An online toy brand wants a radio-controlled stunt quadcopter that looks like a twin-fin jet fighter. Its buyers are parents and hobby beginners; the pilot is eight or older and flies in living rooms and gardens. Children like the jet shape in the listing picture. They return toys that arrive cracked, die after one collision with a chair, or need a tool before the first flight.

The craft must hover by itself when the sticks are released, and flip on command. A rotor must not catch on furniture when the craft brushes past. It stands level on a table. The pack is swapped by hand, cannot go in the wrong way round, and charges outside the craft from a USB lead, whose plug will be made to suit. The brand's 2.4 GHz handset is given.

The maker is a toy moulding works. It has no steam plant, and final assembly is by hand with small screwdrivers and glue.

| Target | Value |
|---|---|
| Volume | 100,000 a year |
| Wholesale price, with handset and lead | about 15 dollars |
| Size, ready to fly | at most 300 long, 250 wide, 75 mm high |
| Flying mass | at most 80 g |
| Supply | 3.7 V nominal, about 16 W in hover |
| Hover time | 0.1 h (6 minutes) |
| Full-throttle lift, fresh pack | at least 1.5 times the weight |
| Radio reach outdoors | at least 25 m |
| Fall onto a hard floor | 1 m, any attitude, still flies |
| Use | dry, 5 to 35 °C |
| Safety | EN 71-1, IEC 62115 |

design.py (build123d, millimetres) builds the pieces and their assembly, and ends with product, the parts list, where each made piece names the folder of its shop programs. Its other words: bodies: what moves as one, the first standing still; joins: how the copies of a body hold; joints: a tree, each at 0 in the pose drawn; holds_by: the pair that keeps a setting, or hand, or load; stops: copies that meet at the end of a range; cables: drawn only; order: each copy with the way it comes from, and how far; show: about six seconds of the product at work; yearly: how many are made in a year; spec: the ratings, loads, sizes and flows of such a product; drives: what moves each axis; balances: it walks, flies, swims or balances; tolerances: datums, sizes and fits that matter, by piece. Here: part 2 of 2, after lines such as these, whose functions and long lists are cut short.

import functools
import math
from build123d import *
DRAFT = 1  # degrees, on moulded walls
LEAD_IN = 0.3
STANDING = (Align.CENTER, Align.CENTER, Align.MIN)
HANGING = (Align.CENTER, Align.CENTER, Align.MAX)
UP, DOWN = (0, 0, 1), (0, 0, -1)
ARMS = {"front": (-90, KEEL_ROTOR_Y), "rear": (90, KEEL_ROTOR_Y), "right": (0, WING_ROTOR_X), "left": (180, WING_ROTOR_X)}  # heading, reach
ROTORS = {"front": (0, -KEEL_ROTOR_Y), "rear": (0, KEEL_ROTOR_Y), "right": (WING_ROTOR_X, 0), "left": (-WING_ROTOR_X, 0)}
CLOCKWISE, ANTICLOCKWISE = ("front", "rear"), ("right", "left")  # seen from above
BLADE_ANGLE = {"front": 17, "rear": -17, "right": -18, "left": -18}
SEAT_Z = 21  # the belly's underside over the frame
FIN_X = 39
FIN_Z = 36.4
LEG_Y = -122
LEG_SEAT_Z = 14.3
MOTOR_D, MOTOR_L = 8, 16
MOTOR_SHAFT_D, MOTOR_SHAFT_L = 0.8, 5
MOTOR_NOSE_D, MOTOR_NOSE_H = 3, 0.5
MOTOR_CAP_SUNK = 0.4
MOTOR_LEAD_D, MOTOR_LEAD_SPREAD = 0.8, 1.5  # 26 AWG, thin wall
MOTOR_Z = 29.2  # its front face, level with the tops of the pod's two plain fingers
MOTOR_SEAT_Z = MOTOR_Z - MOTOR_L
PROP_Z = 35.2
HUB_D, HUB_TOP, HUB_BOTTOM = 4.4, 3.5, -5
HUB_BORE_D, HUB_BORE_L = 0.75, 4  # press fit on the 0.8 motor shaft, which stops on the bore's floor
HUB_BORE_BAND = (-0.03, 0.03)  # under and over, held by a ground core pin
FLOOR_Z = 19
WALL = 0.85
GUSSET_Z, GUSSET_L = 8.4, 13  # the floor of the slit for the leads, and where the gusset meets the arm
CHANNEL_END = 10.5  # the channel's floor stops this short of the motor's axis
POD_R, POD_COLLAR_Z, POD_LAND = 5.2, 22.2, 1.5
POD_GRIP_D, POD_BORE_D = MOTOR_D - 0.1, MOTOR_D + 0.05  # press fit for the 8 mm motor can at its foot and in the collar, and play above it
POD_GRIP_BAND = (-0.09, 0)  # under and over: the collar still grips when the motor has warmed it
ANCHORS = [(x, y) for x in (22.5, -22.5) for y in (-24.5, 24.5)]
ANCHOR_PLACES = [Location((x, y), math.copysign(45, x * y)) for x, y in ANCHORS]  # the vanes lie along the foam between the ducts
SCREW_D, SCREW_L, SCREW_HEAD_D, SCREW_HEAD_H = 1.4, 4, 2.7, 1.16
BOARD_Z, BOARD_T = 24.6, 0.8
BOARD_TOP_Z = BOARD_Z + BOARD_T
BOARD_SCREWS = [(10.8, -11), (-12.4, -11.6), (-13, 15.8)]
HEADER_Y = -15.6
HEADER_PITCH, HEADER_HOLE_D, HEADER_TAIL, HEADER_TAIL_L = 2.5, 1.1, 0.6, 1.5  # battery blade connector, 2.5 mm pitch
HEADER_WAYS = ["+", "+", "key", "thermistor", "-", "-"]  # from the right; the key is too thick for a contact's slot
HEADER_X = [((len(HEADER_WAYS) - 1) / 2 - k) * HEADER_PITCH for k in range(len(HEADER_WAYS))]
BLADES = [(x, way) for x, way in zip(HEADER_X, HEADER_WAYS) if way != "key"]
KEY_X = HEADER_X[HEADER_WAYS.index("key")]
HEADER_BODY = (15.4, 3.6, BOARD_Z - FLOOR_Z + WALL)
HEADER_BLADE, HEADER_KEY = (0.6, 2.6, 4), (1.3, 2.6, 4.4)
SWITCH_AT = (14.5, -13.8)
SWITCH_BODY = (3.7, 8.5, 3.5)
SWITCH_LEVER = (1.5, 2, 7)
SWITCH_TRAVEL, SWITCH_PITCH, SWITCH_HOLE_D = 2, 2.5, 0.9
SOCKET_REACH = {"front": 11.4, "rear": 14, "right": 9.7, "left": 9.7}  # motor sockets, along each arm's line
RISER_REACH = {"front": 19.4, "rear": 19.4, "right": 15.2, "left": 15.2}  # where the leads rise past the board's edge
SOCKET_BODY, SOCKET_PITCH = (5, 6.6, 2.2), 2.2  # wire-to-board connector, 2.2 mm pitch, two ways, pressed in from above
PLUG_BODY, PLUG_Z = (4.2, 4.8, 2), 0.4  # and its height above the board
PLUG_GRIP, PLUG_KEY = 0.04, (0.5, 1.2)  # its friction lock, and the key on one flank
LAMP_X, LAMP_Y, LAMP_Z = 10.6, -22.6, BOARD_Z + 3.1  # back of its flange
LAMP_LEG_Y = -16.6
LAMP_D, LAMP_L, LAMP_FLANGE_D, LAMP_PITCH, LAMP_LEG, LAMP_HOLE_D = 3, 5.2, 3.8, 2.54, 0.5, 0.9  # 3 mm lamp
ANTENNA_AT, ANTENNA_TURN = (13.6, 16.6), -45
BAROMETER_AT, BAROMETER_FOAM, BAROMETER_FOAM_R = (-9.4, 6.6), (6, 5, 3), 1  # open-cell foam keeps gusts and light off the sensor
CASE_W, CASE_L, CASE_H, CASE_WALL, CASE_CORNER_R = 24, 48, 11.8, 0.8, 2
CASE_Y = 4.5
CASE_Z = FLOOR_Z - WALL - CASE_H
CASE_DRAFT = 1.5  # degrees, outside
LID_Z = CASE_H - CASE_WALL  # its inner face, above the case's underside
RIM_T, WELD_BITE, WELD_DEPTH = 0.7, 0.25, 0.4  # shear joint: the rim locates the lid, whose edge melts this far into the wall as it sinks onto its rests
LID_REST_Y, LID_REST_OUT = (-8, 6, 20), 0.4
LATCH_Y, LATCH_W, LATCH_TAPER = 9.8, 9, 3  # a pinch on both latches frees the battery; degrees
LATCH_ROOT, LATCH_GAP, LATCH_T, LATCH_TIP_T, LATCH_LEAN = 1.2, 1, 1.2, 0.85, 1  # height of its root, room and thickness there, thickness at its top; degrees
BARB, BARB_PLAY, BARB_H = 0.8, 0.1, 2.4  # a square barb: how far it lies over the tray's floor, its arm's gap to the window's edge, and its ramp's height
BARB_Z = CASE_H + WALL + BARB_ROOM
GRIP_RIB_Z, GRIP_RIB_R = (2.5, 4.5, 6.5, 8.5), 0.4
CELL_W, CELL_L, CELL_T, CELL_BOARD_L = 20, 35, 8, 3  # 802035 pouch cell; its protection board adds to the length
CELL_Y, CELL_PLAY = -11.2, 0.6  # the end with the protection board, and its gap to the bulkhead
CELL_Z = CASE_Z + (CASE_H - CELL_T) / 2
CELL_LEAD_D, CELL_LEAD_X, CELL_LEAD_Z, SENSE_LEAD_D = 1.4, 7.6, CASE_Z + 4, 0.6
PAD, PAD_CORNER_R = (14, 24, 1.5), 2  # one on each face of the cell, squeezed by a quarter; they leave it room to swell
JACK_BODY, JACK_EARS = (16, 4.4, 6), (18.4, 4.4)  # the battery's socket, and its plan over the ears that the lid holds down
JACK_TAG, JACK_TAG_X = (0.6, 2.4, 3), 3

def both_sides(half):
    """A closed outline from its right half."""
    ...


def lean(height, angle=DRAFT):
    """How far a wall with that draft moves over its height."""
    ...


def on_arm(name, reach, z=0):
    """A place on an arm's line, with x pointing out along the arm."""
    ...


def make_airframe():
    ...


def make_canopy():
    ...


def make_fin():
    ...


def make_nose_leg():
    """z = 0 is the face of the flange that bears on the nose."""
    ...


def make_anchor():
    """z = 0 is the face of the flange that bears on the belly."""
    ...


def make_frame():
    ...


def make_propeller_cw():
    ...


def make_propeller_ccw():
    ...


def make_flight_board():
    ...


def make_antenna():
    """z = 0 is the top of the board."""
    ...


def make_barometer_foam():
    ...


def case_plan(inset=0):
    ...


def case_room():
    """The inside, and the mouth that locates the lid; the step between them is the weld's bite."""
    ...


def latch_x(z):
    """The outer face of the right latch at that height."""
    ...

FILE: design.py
def latch_outline(sign):
    """The latch's width on the way up from its root: the arm narrows (-1), and the pad behind it widens (1)."""
    top = BARB_Z + BARB_H
    with BuildPart() as outline:
        with BuildSketch(Plane.YZ):
            with Locations((LATCH_Y, 0)):
                half = LATCH_W / 2
                Polygon(*both_sides([(half - lean(LATCH_ROOT, LATCH_TAPER), 0), (half, LATCH_ROOT), (half + sign * lean(top - LATCH_ROOT, LATCH_TAPER), top)]), align=None)
        extrude(amount=CASE_W)
    return outline.part


def latch():
    """The right latch: an arm that rises from the case's foot through the tray's floor, with ribs for a fingertip and a square barb."""
    side, tip, top = CASE_W / 2, latch_x(BARB_Z) + BARB_PLAY + BARB, BARB_Z + BARB_H
    wall, inner = side - CASE_WALL, latch_x(top) - LATCH_TIP_T
    with BuildPart() as hook:
        with BuildSketch(Plane.XZ) as profile:
            Polygon(
                (wall, 0), (latch_x(0), 0), (latch_x(BARB_Z), BARB_Z), (tip, BARB_Z), (tip - 0.01, BARB_Z + LEAD_IN), (inner + LEAD_IN, top), (inner, top),
                (side + LATCH_GAP, LATCH_ROOT), (wall, LATCH_ROOT), align=None,
            )
            fillet(profile.vertices().filter_by(lambda v: abs(v.Y - LATCH_ROOT) < 0.01 and v.X > side), 0.4)
            with Locations(*[(latch_x(z), z) for z in GRIP_RIB_Z]):
                Circle(GRIP_RIB_R)
        extrude(amount=CASE_L, both=True)
        add(latch_outline(-1), mode=Mode.INTERSECT)
        with BuildPart():  # a pad on the wall takes the root
            with BuildSketch(Plane.XZ):
                Polygon((wall, 0), (side + 0.1, 0), (side + 0.1, LATCH_ROOT), (side - 0.02, CASE_H - LEAD_IN), (wall, CASE_H - LEAD_IN), align=None)
            extrude(amount=CASE_L, both=True)
            add(latch_outline(1), mode=Mode.INTERSECT)
    return hook.part


def make_battery_case():
    front, side, rib_t = CASE_Y - CASE_L / 2 + CASE_WALL, CASE_W / 2 - CASE_WALL, CASE_WALL + 0.05
    seat_z, bulkhead, foot = CASE_H - JACK_BODY[2], CELL_Y - CELL_PLAY, Plane.XY.offset(CASE_WALL / 2)
    with BuildPart() as case:
        extrude(Pos(0, 0, CASE_H) * case_plan(), amount=CASE_H, dir=DOWN, taper=CASE_DRAFT)
        chamfer(case.faces().sort_by(Axis.Z)[-1].edges(), LEAD_IN)
        hook = latch()
        add([hook, hook.mirror(Plane.YZ)])
        add(case_room(), mode=Mode.SUBTRACT)
        with BuildSketch(foot):  # a bulkhead that stops the cell
            with Locations((0, bulkhead - rib_t / 2)):
                Rectangle(2 * side, rib_t)
        extrude(amount=seat_z + 1.8, taper=DRAFT / 2)
        with BuildSketch(foot):  # ribs that cradle the socket
            with Locations((KEY_X, front)):
                Rectangle(rib_t, bulkhead - rib_t / 2 - front, align=(Align.CENTER, Align.MIN))
            with Locations(*both_sides([((side + CELL_LEAD_X) / 2, HEADER_Y)])):
                Rectangle(side - CELL_LEAD_X, rib_t)
        extrude(amount=seat_z + 1.8, taper=DRAFT / 2)
        with Locations((0, HEADER_Y, seat_z)):
            Box(JACK_EARS[0] + 0.2, JACK_BODY[1] + 0.2, JACK_BODY[2], align=STANDING, mode=Mode.SUBTRACT)
        with BuildSketch(Plane.XY.offset(CELL_LEAD_Z - CASE_Z - 1)):  # notches for the leads
            with Locations(*both_sides([(CELL_LEAD_X - 0.1, bulkhead)])):
                Rectangle(CELL_LEAD_D + 0.8, 3 * rib_t)
            with Locations((-KEY_X, bulkhead)):
                Rectangle(SENSE_LEAD_D + 0.8, 3 * rib_t)
        extrude(amount=seat_z, taper=-DRAFT, mode=Mode.SUBTRACT)
        with BuildSketch(foot):  # rests on which the weld stops
            with Locations(*both_sides([(side - LID_REST_OUT, y) for y in LID_REST_Y])):
                Rectangle(2 * LID_REST_OUT, rib_t)
        extrude(amount=LID_Z - WELD_DEPTH - CASE_WALL / 2, taper=DRAFT / 2)
    return case.part


def make_battery_lid():
    """z = 0 is its inner face. It is shut over the whole cell; the gap round the socket vents the case."""
    with BuildPart() as lid:
        with BuildSketch():
            add(case_plan(RIM_T + 0.02))
            with Locations((0, HEADER_Y)):
                RectangleRounded(JACK_BODY[0] + 0.3, JACK_BODY[1] + 0.3, 0.2, mode=Mode.SUBTRACT)
        extrude(amount=CASE_WALL)
    return lid.part


def make_cell_pad():
    with BuildPart() as pad:
        with BuildSketch():
            RectangleRounded(*PAD[:2], PAD_CORNER_R)
        extrude(amount=PAD[2])
    return pad.part


# ---- Bought parts


def make_motor_can():
    with BuildPart() as can:
        Cylinder(MOTOR_D / 2, MOTOR_L, align=HANGING)
        fillet(can.edges().group_by(Axis.Z)[-1], 0.4)
        Cylinder(MOTOR_NOSE_D / 2, MOTOR_NOSE_H, align=STANDING)
        with Locations((0, 0, -MOTOR_L)):  # the brush cap lies inside the rim
            Cylinder(MOTOR_D / 2 - 0.5, MOTOR_CAP_SUNK, align=STANDING, mode=Mode.SUBTRACT)
        with PolarLocations(0.3 * MOTOR_D, 3, 90):  # vent dimples
            Hole(0.35, 0.6)
        with Locations((0, 0, MOTOR_NOSE_H)):
            Hole(MOTOR_SHAFT_D / 2 + 0.03, MOTOR_L - 1.5)
    return can.part


def make_motor_shaft():
    with BuildPart() as shaft:
        with Locations((0, 0, MOTOR_SHAFT_L)):
            Cylinder(MOTOR_SHAFT_D / 2, MOTOR_SHAFT_L + MOTOR_L - 3, align=HANGING)
        chamfer(shaft.edges().group_by(Axis.Z)[-1], 0.1)
    return shaft.part


def plug_shape(play=0):
    """z = 0 is the top of the board; the leads leave toward +x, flush with the socket's end."""
    length, width, height = PLUG_BODY
    with BuildPart() as shape:
        with Locations((SOCKET_BODY[0] / 2, 0, PLUG_Z)):
            Box(length, width + (0 if play else PLUG_GRIP), height, align=(Align.MAX, Align.CENTER, Align.MIN))
        with Locations((0, width / 2, PLUG_Z)):
            Box(PLUG_KEY[1] + play, 2 * PLUG_KEY[0] + play, height, align=STANDING)
    return shape.part


def make_motor_socket():
    with BuildPart() as socket:
        Box(*SOCKET_BODY, align=STANDING)
        add(plug_shape(play=0.1), mode=Mode.SUBTRACT)
        with Locations((-SOCKET_BODY[0] / 2, 0)), GridLocations(1, SOCKET_PITCH, 1, 2):  # solder tails
            Box(1.2, 0.8, 0.2, align=STANDING)
    return socket.part


def make_motor_plug():
    return plug_shape()


def make_battery_header():
    """z = 0 is the underside of the board."""
    with BuildPart() as header:
        Box(*HEADER_BODY, align=HANGING)
        for x, way in zip(HEADER_X, HEADER_WAYS):
            with Locations((x, 0, -HEADER_BODY[2])):
                Box(*(HEADER_KEY if way == "key" else HEADER_BLADE), align=HANGING)
            chamfer(header.edges(Select.LAST).group_by(Axis.Z)[0], 0.2)
        with Locations(*[(x, 0) for x, _ in BLADES]):
            Box(HEADER_TAIL, HEADER_TAIL, HEADER_TAIL_L, align=STANDING)
    return header.part


def make_battery_socket():
    """z = 0 is its face, flush with the top of the battery."""
    slots = [(x, HEADER_KEY[0] + 0.2 if way == "key" else HEADER_BLADE[0]) for x, way in zip(HEADER_X, HEADER_WAYS)]
    length, depth = HEADER_BLADE[1] + 0.6, HEADER_KEY[2] + 0.4
    with BuildPart() as jack:
        Box(*JACK_BODY, align=HANGING)
        with Locations((0, 0, -JACK_BODY[2])):
            Box(JACK_EARS[0], JACK_EARS[1], JACK_BODY[2] - CASE_WALL - WELD_DEPTH, align=STANDING)
            with Locations((JACK_TAG_X, 0), (-JACK_TAG_X, 0), (-KEY_X, 0)):
                Box(*JACK_TAG, align=HANGING)
        for x, width in slots:
            with Locations((x, 0)):
                Box(width, length, depth, align=HANGING, mode=Mode.SUBTRACT)
            with BuildSketch():  # leads the blade in
                with Locations((x, 0)):
                    Rectangle(width + 0.8, length + 0.8)
            extrude(amount=0.4, dir=DOWN, taper=45, mode=Mode.SUBTRACT)
    return jack.part


def make_cell():
    """z = 0 is its flat side, y = 0 the end with the protection board."""
    with BuildPart() as cell:
        with Locations((0, CELL_BOARD_L, 0)):
            Box(CELL_W, CELL_L, CELL_T, align=(Align.CENTER, Align.MIN, Align.MIN))
        fillet(cell.edges().filter_by(Axis.Y), 0.3 * CELL_T)
        with Locations((0, 0, CELL_T / 2)):
            Box(CELL_W - 3, CELL_BOARD_L, 0.75 * CELL_T, align=(Align.CENTER, Align.MIN, Align.CENTER))
    return cell.part


def make_switch_body():
    """z = 0 is the underside of the board."""
    with BuildPart() as body:
        Box(*SWITCH_BODY, align=HANGING)
        with Locations((0, 0, -SWITCH_BODY[2])):
            Box(SWITCH_LEVER[0] + 0.2, SWITCH_LEVER[1] + SWITCH_TRAVEL, 1, align=STANDING, mode=Mode.SUBTRACT)
        with GridLocations(1, SWITCH_PITCH, 1, 3):
            Box(0.4, 0.6, 2.4, align=STANDING)
    return body.part


def make_switch_lever():
    with BuildPart() as lever:
        with Locations((0, -SWITCH_TRAVEL / 2, 0.95 - SWITCH_BODY[2])):
            Box(*SWITCH_LEVER[:2], SWITCH_LEVER[2] + 0.95, align=HANGING)
    return lever.part


def make_lamp():
    """It shines toward -y from the back of its flange; its legs are bent down into the board."""
    back = LAMP_LEG_Y - LAMP_Y
    with BuildPart() as lamp:
        with BuildSketch(Plane.XZ):
            Circle(LAMP_D / 2)
        extrude(amount=LAMP_L)
        fillet(lamp.faces().sort_by(Axis.Y)[0].edges(), LAMP_D / 2 - 0.1)
        with BuildSketch(Plane.XZ):
            Circle(LAMP_FLANGE_D / 2)
        extrude(amount=1)
        with GridLocations(LAMP_PITCH, 1, 2, 1):
            Box(LAMP_LEG, back, LAMP_LEG, align=(Align.CENTER, Align.MIN, Align.CENTER))
            with Locations((0, back, LAMP_LEG / 2)):
                Box(LAMP_LEG, LAMP_LEG, LAMP_Z - BOARD_Z + 1.2, align=HANGING)
    return lamp.part


def make_screw():
    with BuildPart() as screw:
        with BuildSketch(Plane.XZ):
            head, shank = SCREW_HEAD_D / 2, SCREW_D / 2
            Polygon((0, -SCREW_L), (0.15, -SCREW_L), (shank, 1.12 - SCREW_L), (shank, 0), (head, 0), (head, 0.67), (0.95, SCREW_HEAD_H), (0, SCREW_HEAD_H), align=None)
        revolve(axis=Axis.Z)
        with Locations((0, 0, SCREW_HEAD_H)), PolarLocations(0, 2, angular_range=180):  # cross recess
            Box(1.5, 0.35, 0.6, align=HANGING, mode=Mode.SUBTRACT)
    return screw.part


def motor_lead(name, side, colour):
    """From the brush cap round the foot of the pod, up its slit, along the arm, past the board's edge and into the plug."""
    axis, riser, plug = ARMS[name][1], RISER_REACH[name], SOCKET_REACH[name] + SOCKET_BODY[0] / 2
    bend, lane, lying = 2.8, side * (MOTOR_LEAD_D / 2 + 0.02), FLOOR_Z + MOTOR_LEAD_D / 2 + 0.1
    plug_z, inward = BOARD_TOP_Z + PLUG_Z + PLUG_BODY[2] / 2, (-1, 0, 0)
    way = [
        ((axis, side * MOTOR_LEAD_SPREAD, MOTOR_SEAT_Z + MOTOR_CAP_SUNK), DOWN),
        ((axis - 3.6, lane, GUSSET_Z + 0.6), inward),
        ((axis - 7.2, lane, MOTOR_SEAT_Z), UP),
        ((axis - 7.2, lane, lying - 3.3), UP),
        ((axis - CHANNEL_END, lane, lying), inward),
        ((riser + bend, lane, lying), inward),
        ((riser, lane, lying + bend), UP),
        ((riser, lane, plug_z - bend), UP),
        ((plug, side * SOCKET_PITCH / 2, plug_z), inward),
    ]
    turned = lambda v: [round(c, 3) for c in Vector(v).rotate(Axis.Z, ARMS[name][0])]
    return {"d": MOTOR_LEAD_D, "finish": f"{colour} plastic", "through": [["craft", turned(at), turned(heading)] for at, heading in way]}


def cell_lead(side, colour):
    """Through the bulkhead and round a bend, which gives when the cell shifts, to the socket's tag."""
    way = [((side * CELL_LEAD_X, CELL_Y), [0, -1, 0]), ((side * (JACK_TAG_X + JACK_TAG[0] / 2), HEADER_Y), [-side, 0, 0])]
    return {"d": CELL_LEAD_D, "finish": f"{colour} rubber", "through": [["craft", [*at, CELL_LEAD_Z], heading] for at, heading in way]}


def thermistor_lead():
    ends = (CELL_Y, HEADER_Y + JACK_TAG[1] / 2)
    return {"d": SENSE_LEAD_D, "finish": "yellow rubber", "through": [["craft", [-KEY_X, y, CELL_LEAD_Z], [0, -1, 0]] for y in ends]}


if __name__ == "__main__":
    fin, anchor, screw, pad, lamp = make_fin(), make_anchor(), make_screw(), make_cell_pad(), make_lamp()
    can, shaft, socket, plug = make_motor_can(), make_motor_shaft(), make_motor_socket(), make_motor_plug()
    prop_cw, prop_ccw = make_propeller_cw(), make_propeller_ccw()
    motor_at = {name: on_arm(name, reach, MOTOR_Z) for name, (_, reach) in ARMS.items()}
    prop_at = {name: Location((*ROTORS[name], PROP_Z), (0, 0, turn)) for name, turn in BLADE_ANGLE.items()}
    assembly = Compound(children=[
        Location((0, 0, 0)) * make_frame(),  # Frame-1
        Location((0, 0, 0)) * make_airframe(),  # Airframe-1
        Location((0, 0, 0)) * make_canopy(),  # Canopy-1
        *[Location((x, 0, FIN_Z)) * fin for x in (FIN_X, -FIN_X)],  # Fin
        Location((0, LEG_Y, LEG_SEAT_Z)) * make_nose_leg(),  # Nose leg-1
        *[Pos(0, 0, SEAT_Z) * place * anchor for place in ANCHOR_PLACES],  # Anchor
        *[motor_at[name] * can for name in CLOCKWISE],  # Motor can CW
        *[motor_at[name] * shaft for name in CLOCKWISE],  # Motor shaft CW
        *[motor_at[name] * can for name in ANTICLOCKWISE],  # Motor can CCW
        *[motor_at[name] * shaft for name in ANTICLOCKWISE],  # Motor shaft CCW
        *[prop_at[name] * prop_cw for name in CLOCKWISE],  # Propeller CW
        *[prop_at[name] * prop_ccw for name in ANTICLOCKWISE],  # Propeller CCW
        Location((0, 0, BOARD_Z)) * make_flight_board(),  # Flight board-1
        Location((*ANTENNA_AT, BOARD_TOP_Z), (0, 0, ANTENNA_TURN)) * make_antenna(),  # Antenna-1
        Location((*BAROMETER_AT, BOARD_TOP_Z)) * make_barometer_foam(),  # Barometer foam-1
        Location((0, HEADER_Y, BOARD_Z)) * make_battery_header(),  # Battery header-1
        Location((*SWITCH_AT, BOARD_Z)) * make_switch_body(),  # Power switch body-1
        Location((*SWITCH_AT, BOARD_Z)) * make_switch_lever(),  # Power switch lever-1
        *[Location((x, LAMP_Y, LAMP_Z)) * lamp for x in (LAMP_X, -LAMP_X)],  # LED lamp
        *[on_arm(name, reach, BOARD_TOP_Z) * socket for name, reach in SOCKET_REACH.items()],  # Motor socket
        *[on_arm(name, reach, BOARD_TOP_Z) * plug for name, reach in SOCKET_REACH.items()],  # Motor plug
        *[Location((x, y, BOARD_TOP_Z)) * screw for x, y in BOARD_SCREWS],  # Board screw
        *[Location((x, y, FLOOR_Z - WALL), (180, 0, 0)) * screw for x, y in ANCHORS],  # Frame screw
        Location((0, 0, CASE_Z)) * make_battery_case(),  # Battery case-1
        Location((0, 0, CASE_Z + LID_Z)) * make_battery_lid(),  # Battery lid-1
        *[Location((0, CELL_Y + CELL_BOARD_L + CELL_L / 2, z)) * pad for z in (CELL_Z - PAD[2], CELL_Z + CELL_T)],  # Cell pad
        Location((0, CELL_Y, CELL_Z)) * make_cell(),  # Battery cell-1
        Location((0, HEADER_Y, CASE_Z + CASE_H)) * make_battery_socket(),  # Battery socket-1
    ])


def copies(name, count):
    return [f"{name}-{k + 1}" for k in range(count)]


MOTOR = "coreless motor 8 x 16, shaft 0.8, 3.7 V, 50000 rpm"
SWITCH = "miniature power switch SS12D00G7, sliding, 0.5 A"
GRAPHITE = "#3a3c40 plastic"
DRIVES = {name: f"{hand}-{k + 1}" for hand, names in (("CW", CLOCKWISE), ("CCW", ANTICLOCKWISE)) for k, name in enumerate(names)}
LEAD_COLOURS = {name: ("red", "blue") if name in CLOCKWISE else ("white", "black") for name in ARMS}  # plus, minus
LEAD_SIDES = (-1, 1)  # across the arm: way 1 of a motor socket is on VMOT, and way 2 on its MOSFET


def spin(turns):
    """Each rotor's angle after that many turns in its own sense."""
    return {f"{name} rotor": 360 * count * (-1 if name in CLOCKWISE else 1) for name, count in zip(ARMS, turns)}


product = {
    "name": "Jet-styled stunt quadcopter toy",  # the craft alone, without its handset and charging lead
    "yearly": 100000,
    "pieces": {
        "Frame": {"folder": "frame", "material": "PP", "finish": "black plastic"},
        "Airframe": {"folder": "airframe", "material": "foam", "finish": GRAPHITE},
        "Canopy": {"folder": "canopy", "material": "ABS", "finish": "#70747a plastic"},
        "Fin": {"folder": "fin", "material": "foam", "finish": GRAPHITE},
        "Nose leg": {"folder": "nose_leg", "material": "ABS", "finish": "black plastic"},
        "Anchor": {"folder": "anchor", "material": "ABS", "finish": "black plastic"},
        "Propeller CW": {"folder": "propeller_cw", "material": "PP", "finish": GRAPHITE},
        "Propeller CCW": {"folder": "propeller_ccw", "material": "PP", "finish": GRAPHITE},
        "Flight board": {"folder": "flight_board", "material": "FR4", "finish": "green"},
        "Antenna": {"folder": "antenna", "material": "copper", "finish": "copper"},
        "Battery case": {"folder": "battery_case", "material": "PP", "finish": "black plastic"},
        "Battery lid": {"folder": "battery_lid", "material": "PP", "finish": "black plastic"},
        "Cell pad": {"folder": "cell_pad", "material": "foam", "finish": "white foam"},  # self-adhesive
        "Barometer foam": {"folder": "barometer_foam", "material": "foam", "finish": "black foam"},  # open-cell, with a rim of adhesive
        "Motor can CW": {"bought": f"{MOTOR}, clockwise", "material": "steel, nickel plated", "finish": "nickel", "grams": 3.4},
        "Motor shaft CW": {"bought": f"{MOTOR}, clockwise", "material": "stainless steel", "finish": "steel", "grams": 0.1},
        "Motor can CCW": {"bought": f"{MOTOR}, anticlockwise", "material": "steel, nickel plated", "finish": "nickel", "grams": 3.4},
        "Motor shaft CCW": {"bought": f"{MOTOR}, anticlockwise", "material": "stainless steel", "finish": "steel", "grams": 0.1},
        "Motor socket": {"bought": "board socket 2.2 mm pitch, 2 ways, surface mount, top entry, 5 A", "material": "LCP and tinned brass", "finish": "white plastic", "grams": 0.08},
        "Motor plug": {"bought": "crimp plug 2.2 mm pitch, 2 ways, keyed, 5 A", "material": "PBT and tinned copper alloy", "finish": "white plastic", "grams": 0.06},
        "Battery header": {"bought": "battery blade header 2.5 mm pitch, 5 blades and key, 10 A a blade, 5000 matings", "material": "brass, gold plated, in PA46", "finish": "black plastic", "grams": 0.65},
        "Battery socket": {"bought": "battery blade socket 2.5 mm pitch, 5 ways and key slot, 10 A a way, 5000 matings", "material": "phosphor bronze, gold plated, in PA46", "finish": "black plastic", "grams": 0.55},
        "Battery cell": {"bought": "lithium polymer pouch cell 802035, 3.7 V, 0.5 Ah, 25C (50C burst), with protection board and thermistor", "material": "cell in aluminium foil", "finish": "aluminium", "grams": 12},
        "Power switch body": {"bought": SWITCH, "material": "zinc steel", "finish": "zinc steel", "grams": 0.24},
        "Power switch lever": {"bought": SWITCH, "material": "pom", "finish": "black plastic", "grams": 0.04},
        "LED lamp": {"bought": "LED 3 mm, blue, diffused, 3 V 15 mA, legs bent", "material": "epoxy, tinned legs", "finish": "#1440ff plastic", "grams": 0.1},
        "Board screw": {"bought": "TAPPING 1.4x4"},
        "Frame screw": {"bought": "TAPPING 1.4x4"},
    },
    "bodies": {
        "craft": ["Frame-1", "Airframe-1"],
        **{f"{name} propeller": [f"Motor shaft {copy}", f"Propeller {copy}"] for name, copy in DRIVES.items()},
        "switch lever": ["Power switch lever-1"],
    },
    "joins": [
        *[[copy, "Airframe-1", "glue"] for copy in ["Canopy-1", "Nose leg-1", *copies("Fin", 2), *copies("Anchor", 4)]],  # contact adhesive for polyolefins
        *[[f"Motor can {copy}", "Frame-1", join] for copy in DRIVES.values() for join in ("press", "snap")],  # the collar grips the can, and the barb keeps it in
        *[[f"Propeller {copy}", f"Motor shaft {copy}", "press"] for copy in DRIVES.values()],
        *[[copy, "Flight board-1", "solder"] for copy in ["Antenna-1", "Battery header-1", "Power switch body-1", *copies("LED lamp", 2), *copies("Motor socket", 4)]],
        *[[plug, socket, "press"] for plug, socket in zip(copies("Motor plug", 4), copies("Motor socket", 4))],  # a friction lock that a hand undoes
        *[["Battery cell-1", copy, "glue"] for copy in copies("Cell pad", 2)],  # by the pads' own adhesive
        ["Barometer foam-1", "Flight board-1", "glue"],
        ["Battery lid-1", "Battery case-1", "weld"],  # ultrasonic shear joint; the lid is drawn as it lies before it sinks by WELD_DEPTH
        ["Battery case-1", "Frame-1", "snap"],  # two square barbs, freed by a pinch; the socket's sprung contacts are left undrawn
    ],
    "joints": [
        *[{"name": f"{name} rotor", "type": "hinge", "on": "craft", "moves": f"{name} propeller", "at": [*ROTORS[name], MOTOR_Z], "axis": UP} for name in ARMS],
        {"name": "power", "type": "slide", "on": "craft", "moves": "switch lever", "at": [*SWITCH_AT, FLOOR_Z], "axis": [0, 1, 0], "range": [0, SWITCH_TRAVEL], "holds_by": ["Power switch lever-1", "Power switch body-1"]},
    ],
    "stops": [{"joint": "power", "at": at, "between": ["Power switch lever-1", "Power switch body-1"]} for at in (0, SWITCH_TRAVEL)],
    # Direct drive. At 67 g a motor hovers at 17700 rpm, 0.97 mN m and 1.6 A; full throttle gives about 24000 rpm, 2.7 A and 1.8 times the weight in all.
    # Its can sheds the 2.2 W of hover at about 80 C.
    "drives": [{"joint": f"{name} rotor", "by": [f"Motor can {copy}", f"Motor shaft {copy}"], "rated": 0.001, "peak": 0.003, "speed": 24000 * 6} for name, copy in DRIVES.items()],
    "balances": True,
    # Rails. VBAT, 3.7 V, 4.4 A in hover, 11 A at full throttle, 18 A for the moment in which all four motors give their peak:
    #     cell (12.5 A, 25 A in bursts), two leads, battery socket, header J1 (two blades a pole, 20 A), board.
    #   VMOT, 3.7 V: VBAT through the P-channel MOSFET Q6, at most 5 milliohms; it feeds only the motors.
    #     U1 turns Q6 on through Q7, and without U1's word pull resistors keep both off.
    #   VSW, 3.7 V, 80 mA: VBAT through the power switch SW1; it feeds both lamps and the regulator.
    #   +3V, 3 V, 45 mA: regulator U2; it feeds controller U1, gyroscope U3, barometer U4 and radio U5.
    # Motors, 1.6 A each in hover, 2.7 A at full throttle and 4.5 A at their peak, between VMOT and a low-side MOSFET with its own shunt,
    #   by two leads and a keyed 5 A plug each: front Q1, R18 and J2; rear Q2, R19 and J3; right Q3, R20 and J4; left Q4, R21 and J5.
    #   The red or white lead goes to way 1 (VMOT), and the blue or black lead to way 2 (the drain).
    #   U1 reads each shunt (73 mA a step), and shuts all four gates and Q6 when one motor stays over its limit for 0.2 s: 3.2 A at full throttle and 3.7 V.
    #   The limit follows the running current down with the throttle and with the cell's voltage, which U1 reads through R1 and R2.
    #   With SW1 off, pull-downs hold all four gates low, and Q6 is off too.
    # Lamps D5 and D6 stand in the board and are switched by Q5. The antenna stands in J6.
    # The battery is charged outside the craft, through its keyed socket, by a USB lead with its own limiter that reads the thermistor.
    "cables": [
        *[motor_lead(name, side, colour) for name in ARMS for side, colour in zip(LEAD_SIDES, LEAD_COLOURS[name])],
        cell_lead(1, "red"),
        cell_lead(-1, "black"),
        thermistor_lead(),
    ],
    "order": [
        {"put": ["Frame-1"]},
        *[{"put": [f"Motor can {copy}", f"Motor shaft {copy}"], "from": UP, "travel": 24} for copy in DRIVES.values()],
        {"group": "board", "steps": [
            {"put": ["Flight board-1"]},
            {"put": copies("Motor socket", 4), "from": UP, "travel": 6},
            {"put": ["Battery header-1"], "from": DOWN, "travel": 6},
            {"put": ["Power switch body-1", "Power switch lever-1"], "from": DOWN, "travel": 6},
            {"put": copies("LED lamp", 2), "from": UP, "travel": 8},
            {"put": ["Barometer foam-1"], "from": UP, "travel": 6},
            {"put": ["Antenna-1"], "from": UP, "travel": 8},
        ]},
        {"put": ["@board"], "from": UP, "travel": 25},
        {"put": copies("Board screw", 3), "from": UP, "travel": 14},
        {"put": copies("Motor plug", 4), "from": UP, "travel": 10},
        {"group": "shell", "steps": [
            {"put": ["Airframe-1"]},
            {"put": ["Canopy-1"], "from": UP, "travel": 20},
            {"put": copies("Fin", 2), "from": UP, "travel": 20},
            {"put": ["Nose leg-1"], "from": DOWN, "travel": 15},
            {"put": copies("Anchor", 4), "from": DOWN, "travel": 18},
        ]},
        {"put": ["@shell"], "from": UP, "travel": 40},
        {"put": copies("Frame screw", 4), "from": DOWN, "travel": 20},
        {"put": [f"Propeller {copy}" for copy in DRIVES.values()], "from": UP, "travel": 25},
        {"group": "battery", "steps": [
            {"put": ["Battery case-1"]},
            {"group": "cell", "steps": [{"put": ["Battery cell-1"]}, {"put": ["Cell pad-1"], "from": DOWN, "travel": 5}, {"put": ["Cell pad-2"], "from": UP, "travel": 5}]},
            {"put": ["@cell", "Battery socket-1"], "from": UP, "travel": 14},  # the cell's leads are soldered to the socket beforehand
            {"put": ["Battery lid-1"], "from": UP, "travel": 6},
        ]},
        {"put": ["@battery"], "from": DOWN, "travel": 20},
    ],
    "show": [
        {"move": {"power": SWITCH_TRAVEL}, "seconds": 0.5},
        {"light": True, "seconds": 0.5},
        {"move": spin((2, 2, 2, 2)), "seconds": 1.2},
        {"move": spin((9, 9, 9, 9)), "seconds": 2, "steady": True},
        {"move": spin((14, 17, 15.5, 15.5)), "seconds": 1.8, "steady": True},
    ],
    "tolerances": {
        "Frame": {"features": [{"at": [*centre, FLOOR_Z + LEAD_IN + POD_LAND / 2], "d": POD_GRIP_D, "size": POD_GRIP_BAND} for centre in ROTORS.values()]},
        **{f"Propeller {hand}": {"features": [{"at": [0, 0, HUB_BOTTOM + HUB_BORE_L / 2], "d": HUB_BORE_D, "size": HUB_BORE_BAND}]} for hand in ("CW", "CCW")},
    },
    "spec": {"size": [272, 220, 65], "grams": 67, "volts": 3.7, "watts": 16, "run_hours": 0.1, "use": "toy"},
}
